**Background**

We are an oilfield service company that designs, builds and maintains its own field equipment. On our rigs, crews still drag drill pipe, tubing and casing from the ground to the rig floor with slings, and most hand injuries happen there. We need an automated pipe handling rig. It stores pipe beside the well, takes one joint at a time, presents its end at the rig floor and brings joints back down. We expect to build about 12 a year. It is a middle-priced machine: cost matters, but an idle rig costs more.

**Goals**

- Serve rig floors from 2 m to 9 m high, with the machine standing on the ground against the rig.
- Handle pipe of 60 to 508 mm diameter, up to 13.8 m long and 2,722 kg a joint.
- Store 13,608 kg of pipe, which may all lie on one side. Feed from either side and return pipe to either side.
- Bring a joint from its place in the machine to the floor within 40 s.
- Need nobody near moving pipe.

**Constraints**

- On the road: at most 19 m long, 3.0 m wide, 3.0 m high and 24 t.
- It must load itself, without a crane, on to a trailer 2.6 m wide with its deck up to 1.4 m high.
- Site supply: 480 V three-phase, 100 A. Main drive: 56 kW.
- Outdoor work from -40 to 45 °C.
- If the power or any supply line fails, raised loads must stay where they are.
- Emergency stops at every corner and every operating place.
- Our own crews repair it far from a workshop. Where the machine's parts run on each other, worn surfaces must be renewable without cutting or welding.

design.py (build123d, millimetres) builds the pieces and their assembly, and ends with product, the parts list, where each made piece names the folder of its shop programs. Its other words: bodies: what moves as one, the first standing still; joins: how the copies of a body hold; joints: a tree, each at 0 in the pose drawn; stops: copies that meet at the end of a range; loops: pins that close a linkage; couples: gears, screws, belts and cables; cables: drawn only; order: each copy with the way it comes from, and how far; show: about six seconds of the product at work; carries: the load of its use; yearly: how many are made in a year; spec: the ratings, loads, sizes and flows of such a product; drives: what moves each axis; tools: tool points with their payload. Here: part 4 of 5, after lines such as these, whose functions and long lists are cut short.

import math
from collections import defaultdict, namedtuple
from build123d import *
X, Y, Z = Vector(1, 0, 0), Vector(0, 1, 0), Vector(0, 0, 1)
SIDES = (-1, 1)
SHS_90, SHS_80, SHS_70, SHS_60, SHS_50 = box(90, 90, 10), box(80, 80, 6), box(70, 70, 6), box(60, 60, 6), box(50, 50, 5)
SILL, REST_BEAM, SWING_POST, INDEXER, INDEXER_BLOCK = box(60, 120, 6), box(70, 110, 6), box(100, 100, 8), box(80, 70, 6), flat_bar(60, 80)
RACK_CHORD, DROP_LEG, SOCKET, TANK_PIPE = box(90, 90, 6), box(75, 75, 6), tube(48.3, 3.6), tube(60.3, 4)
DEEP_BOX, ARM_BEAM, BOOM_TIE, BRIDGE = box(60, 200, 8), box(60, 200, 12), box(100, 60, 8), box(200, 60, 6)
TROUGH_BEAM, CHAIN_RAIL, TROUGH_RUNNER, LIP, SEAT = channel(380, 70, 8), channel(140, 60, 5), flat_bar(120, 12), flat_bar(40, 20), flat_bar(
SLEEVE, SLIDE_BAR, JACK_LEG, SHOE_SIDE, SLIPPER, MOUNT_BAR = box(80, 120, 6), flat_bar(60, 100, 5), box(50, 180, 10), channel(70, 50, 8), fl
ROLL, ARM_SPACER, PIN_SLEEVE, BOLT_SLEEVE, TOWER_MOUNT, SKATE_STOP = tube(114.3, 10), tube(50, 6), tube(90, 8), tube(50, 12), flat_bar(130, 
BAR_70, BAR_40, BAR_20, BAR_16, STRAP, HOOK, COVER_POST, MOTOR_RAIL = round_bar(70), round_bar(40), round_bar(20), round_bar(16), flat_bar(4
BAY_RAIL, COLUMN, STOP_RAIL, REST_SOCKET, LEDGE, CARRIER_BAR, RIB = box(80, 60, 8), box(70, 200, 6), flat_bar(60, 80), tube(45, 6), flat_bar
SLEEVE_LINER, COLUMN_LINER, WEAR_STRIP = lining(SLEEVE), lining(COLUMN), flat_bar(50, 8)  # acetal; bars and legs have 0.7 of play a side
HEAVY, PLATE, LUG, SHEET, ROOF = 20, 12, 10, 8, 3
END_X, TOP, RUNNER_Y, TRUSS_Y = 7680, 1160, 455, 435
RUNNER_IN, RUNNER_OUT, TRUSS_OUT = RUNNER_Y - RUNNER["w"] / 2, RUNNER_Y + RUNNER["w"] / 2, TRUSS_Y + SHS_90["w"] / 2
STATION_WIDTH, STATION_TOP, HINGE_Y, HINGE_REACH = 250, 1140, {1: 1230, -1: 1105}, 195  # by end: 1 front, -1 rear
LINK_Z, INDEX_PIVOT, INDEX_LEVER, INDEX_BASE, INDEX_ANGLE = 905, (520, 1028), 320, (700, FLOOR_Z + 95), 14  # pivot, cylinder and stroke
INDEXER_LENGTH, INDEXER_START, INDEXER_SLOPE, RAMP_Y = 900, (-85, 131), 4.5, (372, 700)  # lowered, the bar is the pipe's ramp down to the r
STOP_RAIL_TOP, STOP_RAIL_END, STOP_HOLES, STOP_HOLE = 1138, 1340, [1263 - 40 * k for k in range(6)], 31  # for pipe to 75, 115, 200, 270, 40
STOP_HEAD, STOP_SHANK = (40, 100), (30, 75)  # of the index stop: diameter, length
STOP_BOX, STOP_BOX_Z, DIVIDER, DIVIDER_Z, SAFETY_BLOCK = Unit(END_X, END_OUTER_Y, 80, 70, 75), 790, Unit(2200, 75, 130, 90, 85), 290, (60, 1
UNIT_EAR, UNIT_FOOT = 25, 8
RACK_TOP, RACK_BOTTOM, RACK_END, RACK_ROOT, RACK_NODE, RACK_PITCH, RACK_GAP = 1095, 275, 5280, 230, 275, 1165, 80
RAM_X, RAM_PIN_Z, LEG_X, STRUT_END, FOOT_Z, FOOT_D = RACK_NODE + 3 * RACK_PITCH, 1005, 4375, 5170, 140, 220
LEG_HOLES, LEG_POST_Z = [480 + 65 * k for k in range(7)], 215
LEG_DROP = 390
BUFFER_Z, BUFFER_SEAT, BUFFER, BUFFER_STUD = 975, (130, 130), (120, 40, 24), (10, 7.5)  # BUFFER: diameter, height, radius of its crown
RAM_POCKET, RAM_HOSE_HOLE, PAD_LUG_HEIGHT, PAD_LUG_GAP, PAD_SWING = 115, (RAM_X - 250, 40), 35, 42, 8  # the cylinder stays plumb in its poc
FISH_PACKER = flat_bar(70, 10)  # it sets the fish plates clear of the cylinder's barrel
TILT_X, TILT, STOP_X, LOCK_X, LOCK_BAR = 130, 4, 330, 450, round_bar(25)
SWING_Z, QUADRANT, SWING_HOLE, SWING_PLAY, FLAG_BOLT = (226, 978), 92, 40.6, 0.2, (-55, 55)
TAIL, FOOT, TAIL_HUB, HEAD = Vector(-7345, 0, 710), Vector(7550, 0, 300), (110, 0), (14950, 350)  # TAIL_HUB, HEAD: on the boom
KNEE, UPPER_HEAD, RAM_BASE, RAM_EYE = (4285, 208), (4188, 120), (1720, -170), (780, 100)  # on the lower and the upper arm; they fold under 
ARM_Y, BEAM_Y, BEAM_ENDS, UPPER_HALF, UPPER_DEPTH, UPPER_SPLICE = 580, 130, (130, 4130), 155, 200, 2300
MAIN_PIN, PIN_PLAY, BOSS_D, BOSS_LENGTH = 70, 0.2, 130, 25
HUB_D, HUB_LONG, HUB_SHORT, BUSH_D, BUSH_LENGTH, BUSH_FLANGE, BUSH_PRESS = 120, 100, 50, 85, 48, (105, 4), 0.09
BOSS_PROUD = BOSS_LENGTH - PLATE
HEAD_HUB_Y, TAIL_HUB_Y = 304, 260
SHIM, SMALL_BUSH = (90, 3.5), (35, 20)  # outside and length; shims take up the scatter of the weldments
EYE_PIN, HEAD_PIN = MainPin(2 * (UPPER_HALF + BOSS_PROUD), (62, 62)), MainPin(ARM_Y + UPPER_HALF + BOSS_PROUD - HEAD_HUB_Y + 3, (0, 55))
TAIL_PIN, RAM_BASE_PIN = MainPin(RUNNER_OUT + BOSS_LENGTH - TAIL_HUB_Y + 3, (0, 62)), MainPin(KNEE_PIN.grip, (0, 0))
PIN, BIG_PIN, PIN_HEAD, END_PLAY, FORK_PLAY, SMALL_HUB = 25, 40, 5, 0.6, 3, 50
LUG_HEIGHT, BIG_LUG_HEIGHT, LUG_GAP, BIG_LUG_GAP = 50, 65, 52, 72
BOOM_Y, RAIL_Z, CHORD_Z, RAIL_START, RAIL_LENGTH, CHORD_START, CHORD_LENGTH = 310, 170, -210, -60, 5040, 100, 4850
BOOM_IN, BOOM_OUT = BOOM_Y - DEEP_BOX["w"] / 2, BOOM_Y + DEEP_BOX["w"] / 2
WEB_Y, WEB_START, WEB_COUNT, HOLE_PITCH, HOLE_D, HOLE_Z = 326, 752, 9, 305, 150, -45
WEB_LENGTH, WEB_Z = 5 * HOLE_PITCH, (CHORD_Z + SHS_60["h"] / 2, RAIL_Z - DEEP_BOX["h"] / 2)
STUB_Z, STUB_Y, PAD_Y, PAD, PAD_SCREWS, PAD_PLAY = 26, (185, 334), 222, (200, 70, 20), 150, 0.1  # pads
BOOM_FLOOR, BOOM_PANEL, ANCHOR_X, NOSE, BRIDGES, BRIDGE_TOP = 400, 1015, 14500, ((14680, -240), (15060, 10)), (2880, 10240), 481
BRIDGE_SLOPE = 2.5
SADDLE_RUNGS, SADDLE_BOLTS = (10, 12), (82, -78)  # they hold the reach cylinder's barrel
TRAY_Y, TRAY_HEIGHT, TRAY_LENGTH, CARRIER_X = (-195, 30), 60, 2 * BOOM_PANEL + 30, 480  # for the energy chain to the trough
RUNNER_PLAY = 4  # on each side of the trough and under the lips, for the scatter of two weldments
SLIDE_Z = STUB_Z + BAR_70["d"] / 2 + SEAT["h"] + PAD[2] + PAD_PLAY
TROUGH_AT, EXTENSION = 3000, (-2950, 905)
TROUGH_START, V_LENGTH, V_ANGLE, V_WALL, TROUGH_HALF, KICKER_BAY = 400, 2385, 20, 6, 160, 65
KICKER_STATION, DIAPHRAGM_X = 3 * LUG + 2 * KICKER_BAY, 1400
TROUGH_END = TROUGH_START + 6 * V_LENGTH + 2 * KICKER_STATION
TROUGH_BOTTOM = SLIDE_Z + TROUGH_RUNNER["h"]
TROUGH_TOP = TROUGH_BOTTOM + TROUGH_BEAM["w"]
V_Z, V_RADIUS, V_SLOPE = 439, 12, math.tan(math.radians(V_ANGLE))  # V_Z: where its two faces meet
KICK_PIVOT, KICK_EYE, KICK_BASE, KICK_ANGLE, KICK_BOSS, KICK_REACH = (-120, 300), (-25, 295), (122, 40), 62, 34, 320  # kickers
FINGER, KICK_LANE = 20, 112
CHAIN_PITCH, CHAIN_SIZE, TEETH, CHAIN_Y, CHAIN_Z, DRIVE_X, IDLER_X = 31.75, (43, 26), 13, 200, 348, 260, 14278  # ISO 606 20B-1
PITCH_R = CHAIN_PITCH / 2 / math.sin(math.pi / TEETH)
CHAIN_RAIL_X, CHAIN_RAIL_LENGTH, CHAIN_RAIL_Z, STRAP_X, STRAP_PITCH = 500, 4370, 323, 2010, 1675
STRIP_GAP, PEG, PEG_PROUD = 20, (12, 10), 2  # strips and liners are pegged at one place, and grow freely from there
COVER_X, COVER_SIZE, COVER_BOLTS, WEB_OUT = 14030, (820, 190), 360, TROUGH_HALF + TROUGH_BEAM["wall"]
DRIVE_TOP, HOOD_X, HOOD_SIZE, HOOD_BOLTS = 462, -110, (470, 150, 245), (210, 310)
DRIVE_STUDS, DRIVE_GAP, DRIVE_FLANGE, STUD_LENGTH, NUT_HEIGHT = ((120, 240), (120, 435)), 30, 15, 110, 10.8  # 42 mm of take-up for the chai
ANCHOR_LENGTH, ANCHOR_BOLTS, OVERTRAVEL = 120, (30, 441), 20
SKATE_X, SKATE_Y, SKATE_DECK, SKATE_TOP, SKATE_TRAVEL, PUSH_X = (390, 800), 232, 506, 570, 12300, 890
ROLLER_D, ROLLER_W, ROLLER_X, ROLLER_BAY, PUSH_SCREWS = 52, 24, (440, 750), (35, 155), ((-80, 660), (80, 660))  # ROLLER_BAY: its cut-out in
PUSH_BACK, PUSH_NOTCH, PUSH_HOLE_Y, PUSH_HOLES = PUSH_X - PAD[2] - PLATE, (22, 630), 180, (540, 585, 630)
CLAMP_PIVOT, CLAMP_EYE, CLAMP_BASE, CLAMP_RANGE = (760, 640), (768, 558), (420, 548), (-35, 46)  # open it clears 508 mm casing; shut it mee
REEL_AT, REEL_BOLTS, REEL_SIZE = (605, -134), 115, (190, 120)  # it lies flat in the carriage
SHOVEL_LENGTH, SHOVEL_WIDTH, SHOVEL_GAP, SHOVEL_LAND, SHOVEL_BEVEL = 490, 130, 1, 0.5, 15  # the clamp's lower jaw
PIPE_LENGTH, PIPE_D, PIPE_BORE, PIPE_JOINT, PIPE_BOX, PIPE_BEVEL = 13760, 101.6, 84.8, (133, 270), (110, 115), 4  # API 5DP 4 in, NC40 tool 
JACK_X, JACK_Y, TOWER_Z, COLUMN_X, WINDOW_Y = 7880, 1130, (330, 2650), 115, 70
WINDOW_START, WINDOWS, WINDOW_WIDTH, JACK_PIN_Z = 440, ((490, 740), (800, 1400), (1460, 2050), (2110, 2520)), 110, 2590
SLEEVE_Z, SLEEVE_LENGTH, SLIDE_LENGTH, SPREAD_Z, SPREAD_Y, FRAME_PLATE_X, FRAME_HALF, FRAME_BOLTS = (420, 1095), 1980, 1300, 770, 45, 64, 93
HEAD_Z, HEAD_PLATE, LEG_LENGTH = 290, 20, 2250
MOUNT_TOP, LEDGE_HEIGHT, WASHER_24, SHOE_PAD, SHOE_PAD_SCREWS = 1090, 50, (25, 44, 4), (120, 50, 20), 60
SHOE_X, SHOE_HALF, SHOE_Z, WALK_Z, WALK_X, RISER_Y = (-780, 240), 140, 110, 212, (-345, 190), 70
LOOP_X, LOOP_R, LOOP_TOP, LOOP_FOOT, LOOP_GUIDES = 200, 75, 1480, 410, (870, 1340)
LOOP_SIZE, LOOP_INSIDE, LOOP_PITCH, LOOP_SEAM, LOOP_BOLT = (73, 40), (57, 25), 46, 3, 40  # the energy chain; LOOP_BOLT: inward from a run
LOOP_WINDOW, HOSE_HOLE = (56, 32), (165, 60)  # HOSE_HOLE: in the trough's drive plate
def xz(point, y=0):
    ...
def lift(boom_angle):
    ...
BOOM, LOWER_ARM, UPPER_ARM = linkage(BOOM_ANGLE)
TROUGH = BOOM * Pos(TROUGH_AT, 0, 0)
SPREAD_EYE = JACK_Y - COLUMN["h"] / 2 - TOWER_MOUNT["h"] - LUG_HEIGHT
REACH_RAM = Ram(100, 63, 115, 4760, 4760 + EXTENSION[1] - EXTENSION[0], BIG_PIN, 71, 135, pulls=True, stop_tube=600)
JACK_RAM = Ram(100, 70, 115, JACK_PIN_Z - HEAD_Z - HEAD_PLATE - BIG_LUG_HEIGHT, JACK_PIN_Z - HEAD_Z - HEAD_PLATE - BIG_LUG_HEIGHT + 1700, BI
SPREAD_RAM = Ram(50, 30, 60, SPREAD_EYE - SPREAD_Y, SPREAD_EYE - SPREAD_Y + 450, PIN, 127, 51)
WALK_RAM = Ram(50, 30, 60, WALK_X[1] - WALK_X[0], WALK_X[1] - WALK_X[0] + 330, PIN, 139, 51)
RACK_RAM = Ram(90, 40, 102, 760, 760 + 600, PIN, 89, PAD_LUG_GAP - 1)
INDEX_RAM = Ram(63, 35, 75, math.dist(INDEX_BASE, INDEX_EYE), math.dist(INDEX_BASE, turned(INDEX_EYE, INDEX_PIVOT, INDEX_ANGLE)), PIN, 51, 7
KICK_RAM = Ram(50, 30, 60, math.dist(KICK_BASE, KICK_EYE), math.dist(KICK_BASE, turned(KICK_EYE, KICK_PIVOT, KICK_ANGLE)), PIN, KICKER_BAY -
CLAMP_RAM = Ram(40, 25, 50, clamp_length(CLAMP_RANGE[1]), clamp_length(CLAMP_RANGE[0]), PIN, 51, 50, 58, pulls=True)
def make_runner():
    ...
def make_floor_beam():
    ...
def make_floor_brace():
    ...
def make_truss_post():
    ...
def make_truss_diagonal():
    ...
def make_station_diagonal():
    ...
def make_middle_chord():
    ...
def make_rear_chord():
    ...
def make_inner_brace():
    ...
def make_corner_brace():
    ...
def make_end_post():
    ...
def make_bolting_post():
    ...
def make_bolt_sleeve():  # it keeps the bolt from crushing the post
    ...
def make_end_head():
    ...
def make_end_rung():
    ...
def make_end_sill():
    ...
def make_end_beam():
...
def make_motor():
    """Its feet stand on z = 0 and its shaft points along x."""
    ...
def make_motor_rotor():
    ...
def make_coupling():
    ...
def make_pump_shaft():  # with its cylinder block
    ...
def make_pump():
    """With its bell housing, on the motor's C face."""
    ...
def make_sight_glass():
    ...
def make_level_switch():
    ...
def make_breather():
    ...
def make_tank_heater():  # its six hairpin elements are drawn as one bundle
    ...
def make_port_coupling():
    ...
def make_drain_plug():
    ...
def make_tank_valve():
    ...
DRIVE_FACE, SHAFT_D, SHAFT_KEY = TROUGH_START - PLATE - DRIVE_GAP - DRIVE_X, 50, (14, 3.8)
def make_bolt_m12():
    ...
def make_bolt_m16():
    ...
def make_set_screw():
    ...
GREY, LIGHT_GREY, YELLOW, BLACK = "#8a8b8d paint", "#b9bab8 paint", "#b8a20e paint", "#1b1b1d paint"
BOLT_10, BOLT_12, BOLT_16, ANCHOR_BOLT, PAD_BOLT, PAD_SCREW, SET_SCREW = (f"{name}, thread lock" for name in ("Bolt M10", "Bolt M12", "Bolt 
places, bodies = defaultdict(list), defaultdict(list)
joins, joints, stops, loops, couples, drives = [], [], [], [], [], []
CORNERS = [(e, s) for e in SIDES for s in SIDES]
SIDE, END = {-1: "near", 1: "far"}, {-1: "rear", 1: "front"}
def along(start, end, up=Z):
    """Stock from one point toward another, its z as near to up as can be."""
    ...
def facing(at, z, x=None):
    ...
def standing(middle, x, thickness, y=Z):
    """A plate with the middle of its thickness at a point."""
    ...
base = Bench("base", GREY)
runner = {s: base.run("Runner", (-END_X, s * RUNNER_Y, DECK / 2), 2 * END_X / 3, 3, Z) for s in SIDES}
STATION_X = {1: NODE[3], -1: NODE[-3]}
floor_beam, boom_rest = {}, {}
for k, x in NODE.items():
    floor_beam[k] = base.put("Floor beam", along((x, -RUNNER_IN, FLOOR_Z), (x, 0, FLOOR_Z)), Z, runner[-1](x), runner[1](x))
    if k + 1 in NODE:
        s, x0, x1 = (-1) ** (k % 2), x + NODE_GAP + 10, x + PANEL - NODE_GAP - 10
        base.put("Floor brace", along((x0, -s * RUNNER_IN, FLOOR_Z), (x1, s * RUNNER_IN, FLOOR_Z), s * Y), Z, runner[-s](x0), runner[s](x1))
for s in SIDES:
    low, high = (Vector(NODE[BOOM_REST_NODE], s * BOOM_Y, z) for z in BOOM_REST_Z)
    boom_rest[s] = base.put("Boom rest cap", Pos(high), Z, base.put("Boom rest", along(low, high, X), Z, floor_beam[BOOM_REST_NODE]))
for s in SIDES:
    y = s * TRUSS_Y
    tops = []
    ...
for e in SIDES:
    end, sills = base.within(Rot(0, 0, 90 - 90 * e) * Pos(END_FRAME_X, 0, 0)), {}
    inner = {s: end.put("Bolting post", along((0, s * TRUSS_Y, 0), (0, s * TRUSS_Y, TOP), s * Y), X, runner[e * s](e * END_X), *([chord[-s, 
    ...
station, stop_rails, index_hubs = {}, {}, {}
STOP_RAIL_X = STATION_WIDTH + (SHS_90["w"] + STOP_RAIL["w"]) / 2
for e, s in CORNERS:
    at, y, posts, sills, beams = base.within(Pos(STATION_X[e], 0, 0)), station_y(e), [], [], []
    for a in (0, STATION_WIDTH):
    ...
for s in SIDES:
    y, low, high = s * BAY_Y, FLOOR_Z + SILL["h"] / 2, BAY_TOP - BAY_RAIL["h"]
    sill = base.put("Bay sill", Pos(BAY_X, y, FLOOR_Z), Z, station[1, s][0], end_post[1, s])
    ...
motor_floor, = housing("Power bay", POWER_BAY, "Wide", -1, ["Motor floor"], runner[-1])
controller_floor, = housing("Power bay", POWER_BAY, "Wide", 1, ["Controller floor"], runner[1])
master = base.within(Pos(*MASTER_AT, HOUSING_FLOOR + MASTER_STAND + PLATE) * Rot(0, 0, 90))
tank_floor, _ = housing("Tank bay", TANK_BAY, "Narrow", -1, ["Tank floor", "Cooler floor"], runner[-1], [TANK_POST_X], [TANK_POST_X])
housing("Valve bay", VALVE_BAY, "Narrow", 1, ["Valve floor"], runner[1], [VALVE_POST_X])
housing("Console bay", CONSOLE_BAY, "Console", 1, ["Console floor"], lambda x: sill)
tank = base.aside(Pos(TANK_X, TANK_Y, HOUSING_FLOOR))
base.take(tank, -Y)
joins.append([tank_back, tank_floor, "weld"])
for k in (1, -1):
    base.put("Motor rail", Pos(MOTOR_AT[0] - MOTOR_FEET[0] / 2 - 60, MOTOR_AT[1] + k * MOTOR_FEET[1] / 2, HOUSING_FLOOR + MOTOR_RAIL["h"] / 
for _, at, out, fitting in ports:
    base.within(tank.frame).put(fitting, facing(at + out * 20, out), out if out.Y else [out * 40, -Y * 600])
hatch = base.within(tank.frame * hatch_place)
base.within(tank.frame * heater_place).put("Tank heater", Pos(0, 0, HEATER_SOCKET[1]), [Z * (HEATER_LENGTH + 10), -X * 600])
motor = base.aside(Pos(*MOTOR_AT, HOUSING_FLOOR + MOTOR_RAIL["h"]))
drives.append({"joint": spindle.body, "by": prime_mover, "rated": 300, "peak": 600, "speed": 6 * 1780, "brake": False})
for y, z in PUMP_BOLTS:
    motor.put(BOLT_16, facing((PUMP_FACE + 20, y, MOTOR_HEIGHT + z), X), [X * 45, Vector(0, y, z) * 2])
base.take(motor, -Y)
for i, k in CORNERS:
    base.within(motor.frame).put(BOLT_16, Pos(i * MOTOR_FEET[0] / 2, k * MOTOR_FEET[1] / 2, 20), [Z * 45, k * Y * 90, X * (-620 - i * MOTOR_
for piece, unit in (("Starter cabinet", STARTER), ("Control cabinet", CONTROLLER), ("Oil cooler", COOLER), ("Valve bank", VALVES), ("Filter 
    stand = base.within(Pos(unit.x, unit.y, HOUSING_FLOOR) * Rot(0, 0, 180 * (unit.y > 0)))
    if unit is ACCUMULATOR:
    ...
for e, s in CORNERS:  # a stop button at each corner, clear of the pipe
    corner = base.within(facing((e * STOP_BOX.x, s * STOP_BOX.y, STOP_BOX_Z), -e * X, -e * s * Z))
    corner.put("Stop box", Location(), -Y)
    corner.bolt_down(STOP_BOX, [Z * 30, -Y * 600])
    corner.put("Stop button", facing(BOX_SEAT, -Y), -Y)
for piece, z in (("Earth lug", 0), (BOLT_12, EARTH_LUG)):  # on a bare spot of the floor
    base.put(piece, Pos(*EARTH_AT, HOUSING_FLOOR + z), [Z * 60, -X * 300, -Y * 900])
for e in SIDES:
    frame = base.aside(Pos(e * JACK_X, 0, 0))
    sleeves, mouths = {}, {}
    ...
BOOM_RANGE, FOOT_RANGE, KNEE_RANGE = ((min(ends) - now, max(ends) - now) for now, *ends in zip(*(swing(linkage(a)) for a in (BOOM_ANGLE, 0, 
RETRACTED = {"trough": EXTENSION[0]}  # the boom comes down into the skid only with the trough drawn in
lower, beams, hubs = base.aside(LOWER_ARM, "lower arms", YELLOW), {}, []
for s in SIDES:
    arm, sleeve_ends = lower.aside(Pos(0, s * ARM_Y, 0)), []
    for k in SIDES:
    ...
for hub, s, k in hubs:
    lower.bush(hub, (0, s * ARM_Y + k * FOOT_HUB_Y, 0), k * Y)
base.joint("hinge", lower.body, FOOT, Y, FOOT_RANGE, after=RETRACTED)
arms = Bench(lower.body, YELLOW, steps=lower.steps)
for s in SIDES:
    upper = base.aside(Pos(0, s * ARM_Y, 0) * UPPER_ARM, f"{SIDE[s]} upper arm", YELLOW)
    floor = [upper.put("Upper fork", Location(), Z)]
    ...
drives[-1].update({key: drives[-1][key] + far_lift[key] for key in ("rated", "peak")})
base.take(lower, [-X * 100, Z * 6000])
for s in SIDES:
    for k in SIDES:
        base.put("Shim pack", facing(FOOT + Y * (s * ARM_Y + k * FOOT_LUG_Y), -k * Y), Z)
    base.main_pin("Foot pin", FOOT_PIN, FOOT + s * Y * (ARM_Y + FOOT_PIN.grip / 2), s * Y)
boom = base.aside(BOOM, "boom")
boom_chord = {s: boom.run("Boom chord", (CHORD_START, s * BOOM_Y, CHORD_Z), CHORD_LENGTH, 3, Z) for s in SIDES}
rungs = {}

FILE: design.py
for k in range(14):
    x, s = BOOM_FLOOR + k * BOOM_PANEL, (-1) ** k
    rungs[k] = boom.put("Boom rung", along((x, -BOOM_IN, CHORD_Z), (x, 0, CHORD_Z)), Z, boom_chord[-1](x), boom_chord[1](x))
    if k < 13:
        x0, x1 = x + 95, x + BOOM_PANEL - 95
        boom.put("Boom brace", along((x0, -s * BOOM_IN, CHORD_Z), (x1, s * BOOM_IN, CHORD_Z), s * Y), Z, boom_chord[-s](x0), boom_chord[s](x1))
saddles = [boom.within(standing((BOOM_FLOOR + k * BOOM_PANEL, 0, 0), Y, LUG)) for k in SADDLE_RUNGS]
for k, saddle in zip(SADDLE_RUNGS, saddles):
    saddle.put("Barrel saddle", Location(), Y, rungs[k])
anchor = boom.put("Anchor beam", along((ANCHOR_X, -BOOM_IN, CHORD_Z), (ANCHOR_X, 0, CHORD_Z), X), Z, *(boom_chord[s](ANCHOR_X) for s in SIDES))
seats, hubs, nose_plates = [], [], []

for s in SIDES:
    boom.put("Anchor lug", standing((ANCHOR_X, s * (BIG_LUG_GAP + PLATE) / 2, WEB_Z[0]), X, PLATE), Z, anchor)
    webs = [boom.put("Tail web", standing((0, s * (BOOM_Y - PLATE), 0), X, PLATE), Z, boom_chord[s](0))]
    for k in range(WEB_COUNT):
        x = WEB_START + k * WEB_LENGTH
        webs.append(boom.put("Boom web", standing((x, s * WEB_Y, 0), X, SHEET), Z, boom_chord[s](x + WEB_LENGTH / 2), *webs[1:][-1:]))
        stub = boom.put("Boom stub", along((x + 2 * HOLE_PITCH, s * STUB_Y[0], STUB_Z), (x + 2 * HOLE_PITCH, s * STUB_Y[1], STUB_Z)), s * Y, webs[-1])
        if k > 0 and k % 2 == 0:
            boom.put("Stub gusset", standing((x + 2 * HOLE_PITCH, 0, 0), s * Y, PLATE), [-s * Y * 170, Z * 600], stub, webs[-1], boom_chord[s](x + 2 * HOLE_PITCH))
            seats.append((x + 2 * HOLE_PITCH, s, stub))
    rail = boom.run("Boom rail", (RAIL_START, s * BOOM_Y, RAIL_Z), RAIL_LENGTH, 3, Z, welded_to=lambda x: webs[3 * int(x // RAIL_LENGTH) + 1:][:3])
    joins.append([webs[0], rail(0), "weld"])
    outside = standing((0, s * (BOOM_OUT + PLATE / 2), 0), X, PLATE)
    tail = boom.put("Tail plate", outside, s * Y, rail(0), boom_chord[s](0))
    nose_plates.append(boom.put("Nose plate", outside, s * Y, rail(HEAD[0]), boom_chord[s](HEAD[0])))
    ear = boom.put("Head ear", standing((0, s * (BOOM_Y + PLATE / 2), 0), X, PLATE), Z, rail(HEAD[0]))
    for at, y, plates in ((TAIL_HUB, TAIL_HUB_Y, (tail, webs[0])), (HEAD, HEAD_HUB_Y, (nose_plates[-1], ear))):
        hubs.append((boom.put("Boom hub", facing(xz(at, s * y), s * Y), s * Y, *plates), xz(at, s * (y + HUB_LONG)), s * Y))
    boom.run("Hold down lip", (RAIL_START, s * (BOOM_IN - LIP["w"] / 2), TROUGH_BOTTOM + RUNNER_PLAY + LIP["h"] / 2), RAIL_LENGTH, 3, Z, welded_to=lambda x: [rail(x)])
    for x in BRIDGES:
        post = boom.put("Bridge post", along((x, s * BOOM_Y, RAIL_TOP), (x, s * BOOM_Y, BRIDGE_TOP), -s * Y), Z, rail(x))
        boom.put("Bridge cap", Pos(x, s * BOOM_Y, BRIDGE_TOP) * Rot(-s * BRIDGE_SLOPE, 0, 0), Z, post)
for k in range(2):
    boom.put("Hose tray", Pos(BOOM_FLOOR - SHS_60["w"] / 2 + k * TRAY_LENGTH, 0, WEB_Z[0]), [Y * 80, Z * 800], *(rungs[2 * k + i] for i in range(3)))
NOSE_PADS_X, SEAT_Z = 14900, STUB_Z + BAR_70["d"] / 2
nose_beam = boom.put("Nose beam", along((NOSE_PADS_X, -BOOM_OUT, SEAT_Z - BOOM_TIE["h"] / 2), (NOSE_PADS_X, 0, SEAT_Z - BOOM_TIE["h"] / 2)), X, *nose_plates)
boom.put("Nose chin", along(xz(NOSE[0]), xz(NOSE[1])), -Z, *nose_plates)
seats += [(NOSE_PADS_X, s, nose_beam) for s in SIDES]
for x, s, bearer in seats:
    boom.put("Pad seat", Pos(x - PAD[0] / 2, s * PAD_Y, SEAT_Z + SEAT["h"] / 2), [-s * Y * 100, Z * 600], bearer)
for hub, at, way in hubs:
    boom.bush(hub, at, way)
for hub, at, way in hubs[1::2]:  # the head pins overhang their arms, so each runs in two bushes, greased from between them
    boom.bush(hub, at - way * HUB_LONG, -way, [-way * 100, Z * 600])
for x, s, _ in seats:
    pad = boom.within(Pos(x, s * PAD_Y, SEAT_Z + SEAT["h"]))
    pad.put("Slide pad", Location(), [-s * Y * 100, Z * 600])
    for k in SIDES:
        pad.put(PAD_BOLT, facing((k * PAD_SCREWS / 2, 0, -SEAT["h"]), -Z), [-Z * 45, -s * Y * 100, Z * 600])
REACH_EYE = ANCHOR_X - REACH_RAM.closed - EXTENSION[1]
# The rod pulls the trough out. The side that pushes it home is limited to 25 bar, and gives 300 mm/s
boom.cylinder("Reach", REACH_RAM, (ANCHOR_X, 0, HOLE_Z), (REACH_EYE, 0, HOLE_Z), -Y, Z, "trough", 400, out=X)
boom.pin(BIG_PIN, 96, (ANCHOR_X, 0, HOLE_Z), Y, [Y * 110, Z * 600])
for saddle in saddles:
    saddle.put("Saddle cap", Pos(0, 0, LUG), Y)
    for k in SIDES:
        saddle.put(BOLT_10, Pos(k * SADDLE_BOLTS[0], SADDLE_BOLTS[1], 2 * LUG), [Z * 40, Y * 600])
stops += [{"joint": f"{SIDE[s]} upper arm ram", "at": lift(0), "between": [boom_chord[s](HEAD[0]), boom_rest[s]]} for s in SIDES]
base.joint("hinge", boom.body, TAIL, -Y, BOOM_RANGE, after=RETRACTED)


# Trough

trough = base.aside(TROUGH, "trough", YELLOW)
KICKER_X = (TROUGH_START + V_LENGTH, TROUGH_START + 4 * V_LENGTH + KICKER_STATION)
V_STARTS = [TROUGH_START + k * V_LENGTH + KICKER_STATION * ((k > 0) + (k > 3)) for k in range(6)]
trough_runner = {s: trough.run("Trough runner", (0, s * (BOOM_IN - RUNNER_PLAY - TROUGH_RUNNER["w"] / 2), SLIDE_Z + TROUGH_RUNNER["h"] / 2), TROUGH_END / 3, 3, Z) for s in SIDES}
trough_beam = {s: trough.run("Trough beam", (TROUGH_START, s * TROUGH_HALF, (TROUGH_BOTTOM + TROUGH_TOP) / 2), (TROUGH_END - TROUGH_START) / 4, 4, Z, s * Y, lambda x: [trough_runner[s](x)]) for s in SIDES}
between = lambda x: [trough_beam[s](x) for s in SIDES]
for x in V_STARTS:
    trough.put("Diaphragm", standing((x + DIAPHRAGM_X, 0, 0), Y, LUG), Z, *between(x + DIAPHRAGM_X))
for x in KICKER_X:
    for k in range(3):
        trough.put("Kicker plate", standing((x + LUG / 2 + k * (KICKER_BAY + LUG), 0, 0), Y, LUG), Z, *between(x))
HANGER_X = REACH_EYE - TROUGH_AT
deck = trough.put("Hanger deck", Pos(HANGER_X, 0, TROUGH_BOTTOM + 10), Z, *between(HANGER_X))
for k in SIDES:
    trough.put("Hanger lug", standing((HANGER_X, k * (80 - PLATE / 2), TROUGH_BOTTOM + 10), X, PLATE, -Z), -Z, deck)
trough.put("Idler tie", along((IDLER_X, -TROUGH_HALF, CHAIN_Z), (IDLER_X, 0, CHAIN_Z)), Z, *between(IDLER_X))
trough.put("Divider seat", Pos(DIVIDER.x, 0, DIVIDER_Z), Z, *between(DIVIDER.x))
start = Vector(CARRIER_X, -TROUGH_HALF - 20, SLIDE_Z - CARRIER_BAR["h"] / 2)
trough.put("Carrier bar", along(start, start + Y), -Z, *(trough_runner[s](0) for s in SIDES))
v_plates = [trough.put("V plate", Pos(x, 0, 0), Z, *between(x + V_LENGTH / 2)) for x in V_STARTS]
trough.put("Tip plate", standing((TROUGH_END + PLATE / 2, 0, 0), Y, PLATE), X, *between(TROUGH_END))
drive_plate = trough.put("Drive plate", standing((TROUGH_START - PLATE / 2, 0, 0), Y, PLATE), Z, *between(0))
axles, chain_rails = {}, {}
for s in SIDES:
    rail = chain_rails[s] = trough.run("Chain rail", (CHAIN_RAIL_X, s * WEB_OUT, CHAIN_RAIL_Z), CHAIN_RAIL_LENGTH, 3, s * Y, s * Y, lambda x: [trough_beam[s](x)])
    for x in range(STRAP_X, CHAIN_RAIL_X + 3 * CHAIN_RAIL_LENGTH, STRAP_PITCH):
        at = Vector(x, s * (COVER_Y + STRAP["h"] / 2), CHAIN_RAIL_Z - CHAIN_RAIL["w"] / 2)
        trough.put("Rail strap", along(at, at + Z, Y), s * Y, rail(x))
    axles[s] = trough.put("Idler axle", facing((IDLER_X, s * WEB_OUT, CHAIN_Z), s * Y), s * Y, trough_beam[s](IDLER_X))
    for k, x in zip(SIDES, (SKATE_MIDDLE, SKATE_MIDDLE + SKATE_TRAVEL)):
        at = Vector(x + k * (ANCHOR_LENGTH / 2 + OVERTRAVEL), s * (WEB_OUT + SKATE_STOP["w"] / 2), CHAIN_TOP + 5 + SKATE_STOP["h"] / 2)
        trough.put("Skate stop", along(at, at + k * X), s * Y, trough_beam[s](x))
    for k in SIDES:
        at = Vector(COVER_X + k * COVER_BOLTS - 30, s * (WEB_OUT + COVER_POST["h"] / 2), CHAIN_Z)
        trough.put("Cover post", along(at, at + X, Y), s * Y, trough_beam[s](at.X))
    at = Vector(COVER_X + (COVER_SIZE[0] - CARRIER_BAR["h"]) / 2, s * (WEB_OUT + CARRIER_BAR["w"] / 2), CHAIN_Z - COVER_SIZE[1] / 2)
    trough.put("Cover end", along(at, at + Z, X), s * Y, trough_beam[s](at.X))

# Both runs of each chain slide on acetal strips, which lie between the web and the straps
for s in SIDES:
    for x in (CHAIN_RAIL_X + (k + 0.5) * CHAIN_RAIL_LENGTH for k in range(3)):
        for z in (CHAIN_RAIL["wall"] - CHAIN_RAIL["w"] / 2, CHAIN_RAIL["w"] / 2):
            flange = trough.within(Pos(x, s * (WEB_OUT + CHAIN_RAIL["h"] / 2), CHAIN_RAIL_Z + z))
            strip = flange.put("Wear strip", Pos((STRIP_GAP - CHAIN_RAIL_LENGTH) / 2, 0, WEAR_STRIP["h"] / 2), [Z * 15, s * Y * 200 if z > 0 else -X * (x + CHAIN_RAIL_LENGTH)])
            peg = flange.put("Liner peg", Pos(0, 0, -CHAIN_RAIL["wall"]), [-Z * 20, X * 100, s * Y * 200])
            joins += [[peg, other, "press"] for other in (chain_rails[s](x), strip)]

# Kickers: at each station one finger throws to each side. With the boom on its rests the pipe's way out falls 70 mm to the racks.
# Raised 12 to 17 degrees, by its size, the fingers of the feeding side catch the pipe that rolls in
for s in SIDES:
    seat = trough.within(facing((DIVIDER.x, s * DIVIDER.y, DIVIDER_Z), -Z))
    seat.put("Flow divider", Location(), Z)
    seat.bolt_down(DIVIDER, Z)
for e, x in zip(SIDES, KICKER_X):
    for s in SIDES:
        middle, name = x + KICKER_STATION / 2 + s * (KICKER_BAY + LUG) / 2, f"{END[e]} {SIDE[s]} kicker"
        spot = lambda point, x=middle: Vector(x, -s * point[0], point[1])
        kicker = trough.aside(body=name)
        finger = kicker.put("Kicker finger", standing((middle, 0, 0), -s * Y, FINGER), Z)
        hub = kicker.put("Kicker hub", facing(spot(KICK_PIVOT) - X * (KICKER_BAY / 2 - 1), X), X, finger)
        kicker.small_bushes(hub, spot(KICK_PIVOT), X, KICKER_BAY - 2)
        kicker.eye_bush(finger, spot(KICK_EYE), X)
        kicker.swinging_cylinder("Kick", KICK_RAM, spot(KICK_BASE), spot(KICK_EYE), s * X, -Z, trough.body, name, 70)
        kicker.pin(PIN, 50, spot(KICK_EYE), X)
        trough.take(kicker, Z)
        trough.joint("hinge", name, spot(KICK_PIVOT), -s * X, (0, KICK_ANGLE))
    for s in SIDES:
        for y, z in (KICK_BASE, KICK_PIVOT):
            trough.pin(PIN, 160, (x + KICKER_STATION / 2, s * y, z), X, [X * 180, -Z * 600])

# Skate
skate = trough.aside(body="skate")
deck, masts = skate.put("Skate deck", Pos(0, 0, SKATE_DECK), Z), []
for s in SIDES:
    side = skate.put("Skate side", standing((0, s * (SKATE_Y + PLATE / 2), 0), X, PLATE), s * Y, deck)
    y = s * (SKATE_Y - HOOK["w"] / 2)
    skate.put("Skate hook", Pos(SKATE_X[0] + 20, y, TROUGH_TOP - TROUGH_BEAM["wall"] - 1 - HOOK["h"] / 2), -Z, side)
    masts.append(skate.put("Skate mast", standing((0, s * (LUG_GAP + LUG) / 2, 0), X, LUG), Z, deck))
push_plate = skate.put("Push plate", standing((PUSH_BACK + PLATE / 2, 0, 0), Y, PLATE), X, deck, *masts)
shovels = []
for s in SIDES:
    shovels.append(skate.put("Skate shovel", Pos(PUSH_BACK, 0, SHOVEL_Z) * Rot(s * V_ANGLE, 0, 0) * Pos(0, s * SHOVEL_WIDTH / 2, -V_WALL), -Z, push_plate, *shovels))
for s in SIDES:
    for x in ROLLER_X:
        roller = skate.within(facing((x, s * SKATE_Y, ROLLER_Z), -s * Y))
        skate.step([roller.copy(piece, Location()) for piece in ("Roller stud", "Roller ring")], [-s * Y * 45, Z * 200])
        roller.put("Roller spacer", Pos(0, 0, -2 * PLATE), -Z)
        roller.put("Roller nut", facing((0, 0, -2 * PLATE), -Z), -Z)
skate.put("Push pad", standing((PUSH_X - PAD[2] / 2, 0, 0), Y, PAD[2]), X)
for y, z in PUSH_SCREWS:
    skate.put(PAD_SCREW, facing((PUSH_X - 3, y, z), X), X)
clamp = skate.aside(body="clamp")
clamp_arm = clamp.put("Clamp arm", standing((0, 0, 0), X, FINGER), Z)
hub = clamp.put("Clamp hub", facing(xz(CLAMP_PIVOT, 1 - LUG_GAP / 2), Y), Y, clamp_arm)
clamp.eye_bush(clamp_arm, xz(CLAMP_EYE), Y)
clamp.small_bushes(hub, xz(CLAMP_PIVOT), Y, LUG_GAP - 2)
clamp.swinging_cylinder("Clamp", CLAMP_RAM, xz(CLAMP_BASE), xz(CLAMP_EYE), Y, -X, skate.body, clamp.body, 45)
skate.take(clamp, Z)
skate.within(body=clamp.body).pin(PIN, 50, xz(CLAMP_EYE), -Y, [-Y * 95, Z * 300], clip_from=[Y * 30, Z * 300])
for at in (CLAMP_PIVOT, CLAMP_BASE):
    skate.pin(PIN, 72, xz(at), Y, [Y * 95, Z * 300])
skate.put("Hose reel", Pos(*REEL_AT, SKATE_DECK + LUG), Z)
for k in SIDES:
    skate.put(BOLT_10, Pos(REEL_AT[0] + k * REEL_BOLTS, REEL_AT[1], SKATE_DECK + LUG + UNIT_FOOT), Z)
skate.joint("hinge", clamp.body, xz(CLAMP_PIVOT), Y, CLAMP_RANGE)
trough.take(skate, -X * 1400)
for s in SIDES:  # with its anchors off, the skate passes the stops
    rider = trough.within(Pos(SKATE_MIDDLE, s * SKATE_Y, 0) * Rot(0, 0, 90 - 90 * s), skate.body)
    chain_anchor = rider.put("Chain anchor", Location(), [s * X * 300, Y * 200])
    for k in SIDES:
        rider.put(ANCHOR_BOLT, facing((k * ANCHOR_BOLTS[0], PLATE, ANCHOR_BOLTS[1]), Y), Y)
trough.joint("slide", skate.body, (PUSH_X, 0, SKATE_DECK), X, (0, SKATE_TRAVEL))

# Skate drive: two chains run from the gearbox at the tail to idlers at the tip. Nuts on four studs move the gearbox to tension them
joins.append([trough.put("Hose grommet", facing((TROUGH_START, 0, HOSE_HOLE[0]), -X), -X), drive_plate, "snap"])
shaft = trough.within(Pos(DRIVE_X, 0, CHAIN_Z), "skate shaft")
studs = [trough.within(facing((TROUGH_START - PLATE, s * y, z), -X)) for y, z in DRIVE_STUDS for s in SIDES]
for stud in studs:
    stud.put("Take up stud", Pos(0, 0, STUD_LENGTH - PLATE), Z)
    for z in (0, DRIVE_GAP - NUT_HEIGHT):
        stud.put("Nut M12", Pos(0, 0, z), Z)
skate_drive = [trough.copy("Skate drive", Pos(DRIVE_X, 0, CHAIN_Z)), shaft.copy("Drive shaft", Location())]
trough.step(skate_drive, -X)
for stud in studs:
    stud.put("Nut M12", Pos(0, 0, DRIVE_GAP + DRIVE_FLANGE), Z)
trough.joint("hinge", shaft.body, (DRIVE_X, 0, CHAIN_Z), Y)
for s in SIDES:
    hub = shaft.within(facing((0, s * CHAIN_Y, 0), s * Y))
    wheel = hub.put("Drive sprocket", Location(), Z)
    hub.put(SET_SCREW, facing((-SHAFT_D / 2 - 16, 0, 28), -X), -X)
    idler = trough.within(facing((IDLER_X, s * CHAIN_Y, CHAIN_Z), s * Y), f"{SIDE[s]} idler").put("Idler sprocket", Location(), Z)
    joins.append([trough.put("Circlip 40", facing((IDLER_X, s * (WEB_OUT + IDLER_GROOVE[2] + 0.05), CHAIN_Z), s * Y), s * Y), axles[s], "snap"])
    chain = trough.put("Chain", facing((DRIVE_X, s * CHAIN_Y, CHAIN_Z), Y), "wound")
    trough.joint("hinge", f"{SIDE[s]} idler", (IDLER_X, s * CHAIN_Y, CHAIN_Z), Y)
    couples.append({"follows": f"{SIDE[s]} idler", "drive": shaft.body, "between": [idler, wheel], "belt": chain})
    trough.put("Idler cover", standing((COVER_X, s * (COVER_Y + ROOF / 2), CHAIN_Z), X, ROOF), s * Y)
    for k in SIDES:
        trough.put(BOLT_10, facing((COVER_X + k * COVER_BOLTS, s * (COVER_Y + ROOF), CHAIN_Z), s * Y), s * Y)
trough.put("Drive hood", Pos(HOOD_X, 0, 0), Z)
for x in HOOD_BOLTS:
    trough.put(BOLT_10, Pos(x, 0, DRIVE_TOP + ROOF), Z)
# The anchors ride on the chains' straight runs
couples.append({"follows": shaft.body, "drive": skate.body, "ratio": math.degrees(1 / PITCH_R), "between": [wheel, chain_anchor], "belt": chain})
drives.append({"joint": skate.body, "by": skate_drive, "rated": 25000, "peak": 32000, "speed": 750, "brake": True})

boom.take(trough, -X * 19000)
boom.within(body=trough.body).pin(BIG_PIN, 160, (REACH_EYE, 0, HOLE_Z), Y)
base.take(boom, Z * 3000)
for s in SIDES:
    base.put("Shim pack", facing(TAIL + s * Y * (RUNNER_IN - PLATE), -s * Y), Z)
    base.main_pin("Tail pin", TAIL_PIN, TAIL + s * Y * (RUNNER_OUT + BOSS_LENGTH), s * Y)
    upper = base.within(Pos(0, s * ARM_Y, 0) * UPPER_ARM, f"{SIDE[s]} upper arm")
    upper.put("Shim pack", facing(xz(UPPER_HEAD, -s * (UPPER_HALF + BOSS_PROUD)), -s * Y), X)
    upper.main_pin("Head pin", HEAD_PIN, xz(UPPER_HEAD, s * (UPPER_HALF + BOSS_PROUD)), s * Y)


# Indexers and racks

for e, s in CORNERS:
    name = f"{END[e]} {SIDE[s]} indexer"
    at = base.within(Pos(STATION_X[e] + e * STATION_WIDTH / 2, 0, 0) * Rot(0, 0, 90 * s))
    indexer = at.aside(Pos(xz(INDEX_PIVOT)), name, YELLOW)
    bar = indexer.put("Indexer bar", Pos(xz(INDEXER_START)) * Rot(0, INDEXER_SLOPE, 0), Z)
    for k in SIDES:
        for piece in ("Indexer cheek", "Indexer nose"):
            indexer.put(piece, standing((0, k * (INDEXER["w"] + LUG) / 2, 0), X, LUG), k * Y, bar)
    indexer.swinging_cylinder("Index", INDEX_RAM, xz(INDEX_BASE) - xz(INDEX_PIVOT), X * INDEX_LEVER, Y, -Z, base.body, name, 30)
    indexer.pin(PIN, 100, X * INDEX_LEVER, Y)
    at.small_bushes(index_hubs[e, s], xz(INDEX_PIVOT), Y, INDEXER["w"] - 1, [Z * 600])
    at.take(indexer, Z)
    at.pin(PIN, 100, xz(INDEX_PIVOT), s * e * Y, [s * e * Y * 235, Z * 600])
    at.pin(PIN, 72, xz(INDEX_BASE), -s * e * Y, clip_from=[Z * 100, X * 900])
    at.joint("hinge", name, xz(INDEX_PIVOT), -Y, (0, INDEX_ANGLE))
    # The stop is set for the size of pipe, and taken out to lay pipe down
    seat = Vector(STOP_HOLES[2], -s * e * (STOP_RAIL_X - STATION_WIDTH / 2), STOP_RAIL_TOP)
    stops.append({"joint": f"{name} stop", "at": 0, "between": [at.within(body=f"{name} stop").put("Index stop", Pos(seat), Z), stop_rails[e, s]]})
    at.joint("slide", f"{name} stop", seat, Z, (0, STOP_SHANK[1] + 10), comes_out=True)


def lock_pin(bench, name, at, way, handle, seat):
    """A bent pin that goes in as far as its collar. One that lies level is kept in by a linch pin."""
    pin = bench.aside(facing(at, way, handle), name, YELLOW)
    shank = pin.put("Lock pin", Location(), Z)
    stops.append({"joint": name, "at": 0, "between": [pin.put("Lock collar", Location(), -Z, shank), seat]})
    bench.take(pin, way)
    level = not way.Z
    bench.joint("slide", name, at, way, (0, LOCK_TRAVEL), comes_out=True, **({"after": linch_out(name)} if level else {}))
    if level:
        head = bench.within(facing(at, way, handle) * Pos(0, -(LOCK_BAR["d"] + LINCH_HEAD) / 2, -LINCH_AT))
        parts = [head.copy("Linch pin", Location(), f"{name} linch"), head.copy("Linch ring", Location(), f"{name} ring")]
        for part in parts:
            head.step([part], -Y * LINCH_TRAVEL)
        head.steps[-1]["turn"] = {"at": head.point((0, 0, 0)), "axis": head.way(-X), "angle": LINCH_OPEN}  # the ring goes in open, and is snapped shut
        head.joint("slide", f"{name} linch", (0, 0, 0), -Y, (0, LINCH_TRAVEL), comes_out=True, holds_by="hand", after={f"{name} ring": LINCH_OPEN})
        head.within(body=f"{name} linch").joint("hinge", f"{name} ring", (0, 0, 0), -X, (0, LINCH_OPEN), holds_by=parts)
        stops.append({"joint": f"{name} linch", "at": 0, "between": [parts[0], shank]})
    return shank


def linch_out(lock):
    return {f"{lock} ring": LINCH_OPEN, f"{lock} linch": LINCH_TRAVEL}


def unlocked(name):
    return {**linch_out(f"{name} lock"), f"{name} lock": LOCK_TRAVEL}

for e, s in CORNERS:
    name = f"{END[e]} {SIDE[s]} rack"
    at = base.within(Pos(STATION_X[e], s * HINGE_Y[e], 0) * Rot(0, 0, 90 * s))
    rack, low, high = at.aside(body=f"{name} tilt", paint=LIGHT_GREY), RACK_BOTTOM + RACK_CHORD["h"] / 2, RACK_TOP - RACK_CHORD["h"] / 2
    top = rack.put("Rack top chord", Pos(TILT_X - 45, 0, RACK_TOP), Z)
    bottom = rack.put("Rack bottom chord", Pos(RACK_START, 0, RACK_BOTTOM), Y)
    rack.put("Rack root post", along((RACK_ROOT, 0, low), (RACK_ROOT, 0, high), X), Y, top, bottom)
    post = rack.put("Rack leg post", along((LEG_X, 0, LEG_POST_Z), (LEG_X, 0, high), X), Y, top)
    toe = rack.put("Rack toe chord", Pos(RAM_X + RAM_POCKET, 0, RACK_BOTTOM), Y, post)
    for k in range(7):
        ends = RACK_NODE + k * RACK_PITCH / 2 + RACK_GAP, RACK_NODE + (k + 1) * RACK_PITCH / 2 - RACK_GAP
        x0, x1 = ends if k % 2 else ends[::-1]
        rack.put("Rack diagonal", along((x0, 0, low), (x1, 0, high)), Y, top, bottom if k < 6 else toe)
    strut_place = along(xz(STRUT_FOOT), xz(STRUT_HEAD))
    strut = rack.put("Rack strut", strut_place, Y, post, top)
    for k in SIDES:
        y = k * (RACK_CHORD["w"] + LUG) / 2
        ends = (Vector(RAM_X + i * RAM_POCKET, k * (RACK_CHORD["w"] + FISH_PACKER["h"]) / 2, RACK_BOTTOM) for i in SIDES)
        packers = [rack.put("Fish packer", along(start, start + i * X, Y), k * Y, seat) for i, start, seat in zip(SIDES, ends, (bottom, toe))]
        rack.put("Rack fish plate", standing((RAM_X, y + k * FISH_PACKER["h"], RACK_BOTTOM), X, LUG), k * Y, *packers)
        rack.put("Rack ram lug", standing((RAM_X, y, RACK_TOP + 20), X, LUG, -Z), k * Y, top)
    hub = rack.put("Rack hub", facing((TILT_X, 1 - SWING_POST["w"] / 2, RACK_TOP), Y), Y, top)
    for length in (SWING_POST["w"] - 4 - 2 * SMALL_BUSH[1], SWING_POST["w"] - 2):  # two in each end
        rack.small_bushes(hub, (TILT_X, 0, RACK_TOP), Y, length)
    buffer = rack.within(facing((LEG_X, RACK_CHORD["w"] / 2, BUFFER_Z), Y))
    buffer.put("Buffer seat", Location(), Z, post)
    tip = rack.within(along((RACK_END, 0, RACK_TOP), (RACK_END + 1, 0, RACK_TOP + 1), X))
    socket = Pos(-100, 0, SHEET + SOCKET["d"] / 2)
    tip.put("Stop socket", socket, Z, tip.put("Rack cap", Location(), Z, top))
    rack.put("Stop socket", strut_place * Pos(330, 0, (SHS_80["h"] + SOCKET["d"]) / 2), Y, strut)
    end_stop = tip.within(paint=YELLOW).put("End stop", socket, X)
    joins.append([tip.put("Spring pin", socket * facing((25, 0, 0), Y), Y), end_stop, "press"])
    joins.append([rack.put("Rack grommet", Pos(RAM_HOSE_HOLE[0], 0, low - RACK_CHORD["wall"]), [Z * 25, Y * 200]), bottom, "snap"])

    buffer.put("Rack buffer", Pos(0, 0, SHEET), Z)
    leg = rack.aside(Pos(LEG_X, 0, FOOT_Z), f"{name} leg", YELLOW)
    foot = leg.put("Leg foot", Location(), Z)
    drop_leg = leg.put("Drop leg", along((0, 0, PLATE), (0, 0, TOP), X), Z, foot)
    leg.put("Leg handle", Pos(DROP_LEG["h"] / 2, 0, PLATE + BAR_16["d"] / 2), Z, drop_leg)
    rack.take(leg, -Z)
    leg_lock = lock_pin(rack, f"{name} leg lock", (LEG_X, RACK_CHORD["w"] / 2, LEG_HOLES[0]), Y, -Z, post)
    rack.joint("slide", leg.body, (LEG_X, 0, LEG_POST_Z), -Z, (0, LEG_DROP), holds_by=[leg_lock, drop_leg], comes_out=True, after={**unlocked(rack.body), rack.body: TILT, **unlocked(leg.body)})
    # Cylinder and pad swing on their pins and follow the ground, so that the rod takes thrust only
    ram_top, ram_eye = Vector(RAM_X, 0, RAM_PIN_Z), Vector(RAM_X, 0, RAM_PIN_Z - RACK_RAM.closed)
    rack.joint("hinge", f"{name} barrel", ram_top, Y, (-TILT, TILT), holds_by="load")
    pad = rack.aside(body=f"{name} pad", paint=YELLOW)
    disc = pad.put("Ram pad", Pos(ram_eye - Z * (PAD_LUG_HEIGHT + HEAVY)), Z)
    for k in SIDES:
        pad.put("Pad lug", standing(ram_eye + Vector(0, k * (PAD_LUG_GAP + LUG) / 2, -PAD_LUG_HEIGHT), X, LUG), Z, disc)
    pad.within(body=f"{name} barrel").cylinder("Rack", RACK_RAM, ram_top, ram_eye, -Y, Z, f"{name} foot", 30)
    pad.pin(PIN, PAD_LUG_GAP + 2 * LUG, ram_eye, Y)
    pad.within(body=f"{name} foot").joint("hinge", pad.body, ram_eye, Y, (-PAD_SWING, PAD_SWING), holds_by="load")
    rack.take(pad, -Z * 900)
    rack.pin(PIN, 110, ram_top, Y)

    swinging = at.aside(body=f"{name} swing", paint=LIGHT_GREY)
    post = swinging.put("Swing post", along((0, 0, SWING_Z[0]), (0, 0, TOP), X), Z)
    caps = swinging.put("Stop cap", Pos(0, 0, SWING_Z[0] - PLATE), -Z, post), swinging.put("Lock cap", Pos(0, 0, SWING_Z[1]), Z, post)
    for way, z, cap in ((-Z, SWING_Z[0] - PLATE, caps[0]), (Z, SWING_Z[1], caps[1])):
        joins.append([swinging.put("Swing bush", Pos(0, 0, z), way), cap, "press"])
    cheek = [swinging.put("Swing cheek", standing((0, k * (SWING_POST["w"] + LUG) / 2, 0), X, LUG), k * Y, post) for k in SIDES][-1]
    swinging.take(rack, X)
    swinging.pin(PIN, 120, (TILT_X, 0, RACK_TOP), Y)
    slot_pin = swinging.within(body=rack.body).pin(PIN, 120, (STOP_X, 0, RACK_BOTTOM), Y)
    tilt_lock = lock_pin(swinging, f"{name} tilt lock", (LOCK_X, SWING_POST["w"] / 2 + LUG, RACK_BOTTOM), Y, X + Z, cheek)
    at.put("Swing washer", Pos(0, 0, SWING_EARS[0] + PLATE), [X * 300, Z * 1500])
    at.take(swinging, [X * 300, Z * 1500])
    ear = at.within(Pos(0, 0, SWING_EARS[1] + PLATE))
    bolt, pintle = Vector(FLAG_BOLT[0], -s * e * FLAG_BOLT[1]), ear.aside()
    pintle.put("Pin flag", facing((0, 0, 0), Z, bolt), Z, pintle.put("Swing pin", along(Z * LUG, -Z, X), Z))
    ear.take(pintle, Z * 900)
    ear.put(BOLT_10, Pos(bolt + Z * LUG), Z)
    peg = at.within(body=swinging.body).put("Swing peg", Pos(-QUADRANT, 0, SWING_Z[0]), -Z * 150)
    joins.append([peg, caps[0], "press"])
    swing_lock = lock_pin(ear, f"{name} swing lock", (-QUADRANT, 0, 0), Z, s * e * Y, station[e, s][3])
    at.joint("hinge", swinging.body, (0, 0, SWING_Z[0]), s * e * Z, (0, 90), holds_by=[swing_lock, caps[1]], after={f"{name} swing lock": LOCK_TRAVEL})
    stops += [{"joint": swinging.body, "at": angle, "between": [peg, station[e, s][2]]} for angle in (0, 90)]
    # Pipe is fed at 1 degree inward and laid down at half a degree outward, so that the stops hold it.
    # On level ground the leg's foot lands at about 2 degrees outward; the rest is for a skid that stands on its jacks
    swinging.joint("hinge", rack.body, (TILT_X, 0, RACK_TOP), -Y, (-TILT, TILT), holds_by=[tilt_lock, bottom], after=unlocked(rack.body))
    stops += [{"joint": rack.body, "at": angle, "between": [slot_pin, cheek]} for angle in (-TILT, TILT)]


# Jacks: each tower slides sideways in its cross frame; it is spread only while the racks are empty. The shoes walk with the jacks 300 out at most

for e, s in CORNERS:
    name = f"{END[e]} {SIDE[s]} jack"
    at = base.within(Pos(e * JACK_X, s * JACK_Y, 0))
    tower, inward = at.aside(body=f"{name} spread", paint=YELLOW), -s * Y
    mouths = [along((k * COLUMN_X, 0, TOWER_Z[0]), (k * COLUMN_X, 0, TOWER_Z[1]), Y) for k in SIDES]
    columns = [tower.put("Tower column", mouth, k * X) for k, mouth in zip(SIDES, mouths)]
    for k in SIDES:
        tower.put("Tower plate", standing((0, k * (WINDOW_Y + LUG / 2), 0), X, LUG), k * Y, *columns)
    face = inward * (COLUMN["h"] / 2 + TOWER_MOUNT["h"])
    mounts = {z: tower.put("Tower mount", facing(face - inward * TOWER_MOUNT["h"] / 2 + Vector(-COLUMN_X - 15, 0, z), inward), inward, *columns) for z in (*SLEEVE_Z, SPREAD_Z)}
    for z in SLEEVE_Z:
        start = face + Vector(s * SLEEVE["w"] / 2, 0, z)
        tower.put("Slide bar", along(start, start + inward), inward, mounts[z])
    for k in SIDES:
        tower.put("Tower lug", standing(face + Vector(k * (LUG_GAP + LUG) / 2, 0, SPREAD_Z), Z, LUG, inward), inward, mounts[SPREAD_Z])
    tower.put("Loop shelf", standing((LOOP_X, -s * LOOP_R, LOOP_FOOT + LUG / 2), X, LUG, s * Y), X, columns[1])
    for z in LOOP_GUIDES:
        tower.put("Loop guide", facing((COLUMN_X, -(COLUMN["h"] + STRAP["h"]) / 2, z), Y), -Y, columns[1])
    for column, mouth in zip(columns, mouths):
        tower.liner("Column liner", column, COLUMN, mouth, Y)

    leg = tower.aside(body=name)
    head, z = leg.put("Jack head", standing((0, 0, HEAD_Z + HEAD_PLATE / 2), X, HEAD_PLATE, s * Y), Z), HEAD_Z + HEAD_PLATE
    for k in SIDES:
        leg.put("Jack leg", along((k * COLUMN_X, 0, z), (k * COLUMN_X, 0, TOWER_Z[1]), Y), Z, head)
        leg.put("Jack lug", standing((0, k * (BIG_LUG_GAP + PLATE) / 2, z), X, PLATE), Z, head)
        riser = leg.put("Shoe riser", standing((0, k * (RISER_Y + LUG / 2), 0), X, LUG), -Z, head)
        leg.put("Shoe slipper", Pos(SLIPPER_X[0], k * (RISER_Y + LUG + SLIPPER["w"] / 2), SLIPPER_Z + SLIPPER["h"] / 2), k * Y, riser)
    start = Vector(LOOP_X + 40, s * (LOOP_R - 12), z)
    leg.put("Loop shelf", standing((LOOP_X, s * LOOP_R, LOOP_FOOT + LUG / 2), -X, LUG, inward), Z, leg.put("Loop post", along(start, start + Z, X), Z, head))
    for x in SHOE_PADS_X:
        for k in SIDES:
            pad = leg.within(facing((x, k * (RISER_Y + LUG + SLIPPER["w"] / 2), SLIPPER_Z), -Z))
            pad.put("Shoe pad", Location(), Z)
            for i in SIDES:
                pad.put(PAD_SCREW, Pos(i * SHOE_PAD_SCREWS / 2, 0, SHOE_PAD[2] - 3), Z)
    joins.append([leg.put("Head grommet", Pos(LOOP_X, s * LOOP_R, HEAD_Z), [Z * 40, s * Y * 200]), head, "snap"])
    shoe = leg.aside(body=f"{name} shoe")
    sole = shoe.put("Shoe sole", Pos(0, 0, SHOE_Z), Z)
    for k in SIDES:
        start = Vector(SHOE_X[0], k * SHOE_HALF, SHOE_Z + LUG + SHOE_SIDE["w"] / 2)
        shoe.put("Shoe side", along(start, start + X, -k * Y), Z, sole)
        shoe.put("Shoe lug", standing((WALK_X[1], k * (LUG_GAP + LUG) / 2, SHOE_Z + LUG), X, LUG), Z, sole)
    leg.cylinder("Walk", WALK_RAM, (WALK_X[0], 0, WALK_Z), (WALK_X[1], 0, WALK_Z), Y, -Z, shoe.body, 40)
    leg.pin(PIN, 160, (WALK_X[0], 0, WALK_Z), s * Y)
    leg.take(shoe, X * 1000)
    leg.within(body=shoe.body).pin(PIN, 72, (WALK_X[1], 0, WALK_Z), s * Y)
    leg.within(body=tower.body).cylinder("Jack", JACK_RAM, (0, 0, JACK_PIN_Z), (0, 0, z + BIG_LUG_HEIGHT), Y, Z * 2400, name, 25)
    leg.pin(BIG_PIN, 96, (0, 0, z + BIG_LUG_HEIGHT), s * Y)
    tower.take(leg, -Z * 2400)
    tower.pin(BIG_PIN, 160, (0, 0, JACK_PIN_Z), s * Y)
    shelves = Pos(LOOP_X, 0, LOOP_FOOT + LUG) * Rot(0, 0, 90 - 90 * s)
    tower.step([tower.copy("Energy chain", shelves), tower.copy("Energy chain end", shelves, leg.body)], [Z * 30, X * 300])
    for k, body in zip(SIDES, (tower.body, leg.body)):
        tower.within(body=body).put(BOLT_10, Pos(LOOP_X, k * s * (LOOP_R - LOOP_BOLT), LOOP_FOOT + LUG + SHEET), [Z * 30, X * 300])

    ram_base, ram_eye = (0, s * (SPREAD_Y - JACK_Y), SPREAD_Z), (0, s * (SPREAD_EYE - JACK_Y), SPREAD_Z)
    at.cylinder("Spread", SPREAD_RAM, ram_base, ram_eye, s * X, s * Y * 1100, tower.body, 50)
    at.pin(PIN, 144, ram_base, e * X, clip_from=[Z * 1000])
    at.take(tower, s * Y * 1500)
    at.within(body=tower.body).pin(PIN, 72, ram_eye, e * X, clip_from=[Z * 100, e * X * 1000])

PIPE_WAY = Vector(PIPE_LENGTH - PIPE_JOINT[1], 0, V_Z - SHOVEL_Z).normalized()
PIPE_Z = SHOVEL_Z + PIPE_JOINT[0] / 2 / math.cos(math.radians(V_ANGLE)) - PIPE_WAY.Z * PIPE_JOINT[1]
base.within(TROUGH, skate.body).put("Drill pipe", facing((PUSH_X + 0.05, 0, PIPE_Z + 0.02), PIPE_WAY), X * 14500)


def copies(name, piece):
    return [place * piece for place in places[name]]


if __name__ == "__main__":
    assembly = Compound(children=[
        *copies("Runner", make_runner()),  # Runner
        *copies("Floor beam", make_floor_beam()),  # Floor beam
        *copies("Floor brace", make_floor_brace()),  # Floor brace
        *copies("Truss post", make_truss_post()),  # Truss post
        *copies("Truss diagonal", make_truss_diagonal()),  # Truss diagonal
        *copies("Station diagonal", make_station_diagonal()),  # Station diagonal
        *copies("Rear chord", make_rear_chord()),  # Rear chord
        *copies("Middle chord", make_middle_chord()),  # Middle chord
        *copies("Bolting post", make_bolting_post()),  # Bolting post
        *copies("Bolt sleeve", make_bolt_sleeve()),  # Bolt sleeve
        *copies("End beam", make_end_beam()),  # End beam
        *copies("End post", make_end_post()),  # End post
        *copies("End head", make_end_head()),  # End head
        *copies("End rung", make_end_rung()),  # End rung
        *copies("End sill", make_end_sill()),  # End sill
        *copies("Roll lug", make_roll_lug()),  # Roll lug
        *copies("Roll deck", make_roll_deck()),  # Roll deck
        *copies("Skid roll", make_skid_roll()),  # Skid roll
        *copies("Rear station sill", make_rear_station_sill()),  # Rear station sill
        *copies("Station post", make_station_post()),  # Station post
        *copies("Rear station beam", make_rear_station_beam()),  # Rear station beam
        *copies("Station link", make_station_link()),  # Station link
        *copies("Clevis lug", make_clevis_lug()),  # Clevis lug
        *copies("Indexer block", make_indexer_block()),  # Indexer block
        *copies("Indexer hub", make_indexer_hub()),  # Indexer hub
        *copies("Stop ear", make_stop_ear()),  # Stop ear
        *copies("Lock ear", make_lock_ear()),  # Lock ear
        *copies("Ear gusset", make_ear_gusset()),  # Ear gusset
        *copies("Front station sill", make_front_station_sill()),  # Front station sill
        *copies("Front station beam", make_front_station_beam()),  # Front station beam
        *copies("Portal post", make_portal_post()),  # Portal post
        *copies("Portal beam", make_portal_beam()),  # Portal beam
        *copies("Bay sill", make_bay_sill()),  # Bay sill
        *copies("Bay tie", make_bay_tie()),  # Bay tie
        *copies("Foot sill", make_foot_sill()),  # Foot sill
        *copies("Bay post", make_bay_post()),  # Bay post
        *copies("Bay diagonal", make_bay_diagonal()),  # Bay diagonal
        *copies("Bay end diagonal", make_bay_end_diagonal()),  # Bay end diagonal
        *copies("Bay rail", make_bay_rail()),  # Bay rail
        *copies("Bay tail", make_bay_tail()),  # Bay tail
        *copies("Bay knee", make_bay_knee()),  # Bay knee
        *copies("Bay gusset", make_bay_gusset()),  # Bay gusset
        *copies("Inner brace", make_inner_brace()),  # Inner brace
        *copies("Rest beam", make_rest_beam()),  # Rest beam
        *copies("Rest post", make_rest_post()),  # Rest post
        *copies("Rest head", make_rest_head()),  # Rest head
        *copies("Rest leg", make_rest_leg()),  # Rest leg
        *copies("Rest slant", make_rest_slant()),  # Rest slant
        *copies("Foot lug", make_foot_lug()),  # Foot lug
        *copies("Base boss", make_pin_boss()),  # Base boss
        *copies("Base keeper boss", make_keeper_boss()),  # Base keeper boss
        *copies("Tail tie", make_tail_tie()),  # Tail tie
        *copies("Tail bracket", make_tail_bracket()),  # Tail bracket
        *copies("Corner brace", make_corner_brace()),  # Corner brace
        *copies("Wide bearer", make_wide_bearer()),  # Wide bearer
        *copies("Power bay sill", make_power_bay_sill()),  # Power bay sill
        *copies("Motor floor", make_motor_floor()),  # Motor floor
        *copies("Housing post", make_housing_post()),  # Housing post
        *copies("Power bay rail", make_power_bay_rail()),  # Power bay rail
        *copies("Wide rafter", make_wide_rafter()),  # Wide rafter
        *copies("Power bay roof", make_power_bay_roof()),  # Power bay roof
        *copies("Controller floor", make_controller_floor()),  # Controller floor
        *copies("Narrow bearer", make_narrow_bearer()),  # Narrow bearer
        *copies("Tank bay sill", make_tank_bay_sill()),  # Tank bay sill
        *copies("Tank floor", make_tank_floor()),  # Tank floor
        *copies("Cooler floor", make_cooler_floor()),  # Cooler floor
        *copies("Tank bay rail", make_tank_bay_rail()),  # Tank bay rail
        *copies("Narrow rafter", make_narrow_rafter()),  # Narrow rafter
        *copies("Tank bay roof", make_tank_bay_roof()),  # Tank bay roof
        *copies("Valve bay sill", make_valve_bay_sill()),  # Valve bay sill
        *copies("Valve floor", make_valve_floor()),  # Valve floor
        *copies("Valve bay rail", make_valve_bay_rail()),  # Valve bay rail
        *copies("Valve bay roof", make_valve_bay_roof()),  # Valve bay roof
        *copies("Console bearer", make_console_bearer()),  # Console bearer
        *copies("Console bay sill", make_console_bay_sill()),  # Console bay sill
        *copies("Console floor", make_console_floor()),  # Console floor
        *copies("Console bay rail", make_console_bay_rail()),  # Console bay rail
        *copies("Console rafter", make_console_rafter()),  # Console rafter
        *copies("Console bay roof", make_console_bay_roof()),  # Console bay roof
        *copies("Tank back", make_tank_back()),  # Tank back
        *copies("Tank front", make_tank_front()),  # Tank front
        *copies("Tank end", make_tank_end()),  # Tank end
        *copies("Tank valve", make_tank_valve()),  # Tank valve
        *copies("Hose stub", make_hose_stub()),  # Hose stub
        *copies("Port boss", make_port_boss()),  # Port boss
        *copies("Motor rail", make_motor_rail()),  # Motor rail
        *copies("Sight glass", make_sight_glass()),  # Sight glass
        *copies("Port coupling", make_port_coupling()),  # Port coupling
        *copies("Level switch", make_level_switch()),  # Level switch
        *copies("Tank heater", make_tank_heater()),  # Tank heater
        *copies("Breather", make_breather()),  # Breather
        *copies("Drain plug", make_drain_plug()),  # Drain plug
        *copies("Motor", make_motor()),  # Motor
        *copies("Motor rotor", make_motor_rotor()),  # Motor rotor
        *copies("Coupling", make_coupling()),  # Coupling
        *copies("Set screw, thread lock", make_set_screw()),  # Set screw, thread lock
        *copies("Pump", make_pump()),  # Pump
        *copies("Pump shaft", make_pump_shaft()),  # Pump shaft
        *copies("Bolt M16, thread lock", make_bolt_m16()),  # Bolt M16, thread lock
        *copies("Starter cabinet", make_starter_cabinet()),  # Starter cabinet
        *copies("Bolt M12, thread lock", make_bolt_m12()),  # Bolt M12, thread lock
        *copies("Control cabinet", make_control_cabinet()),  # Control cabinet
        *copies("Oil cooler", make_oil_cooler()),  # Oil cooler
        *copies("Valve bank", make_valve_bank()),  # Valve bank
        *copies("Filter set", make_filter_set()),  # Filter set
        *copies("Accumulator", make_accumulator()),  # Accumulator
        *copies("Lever console", make_lever_console()),  # Lever console
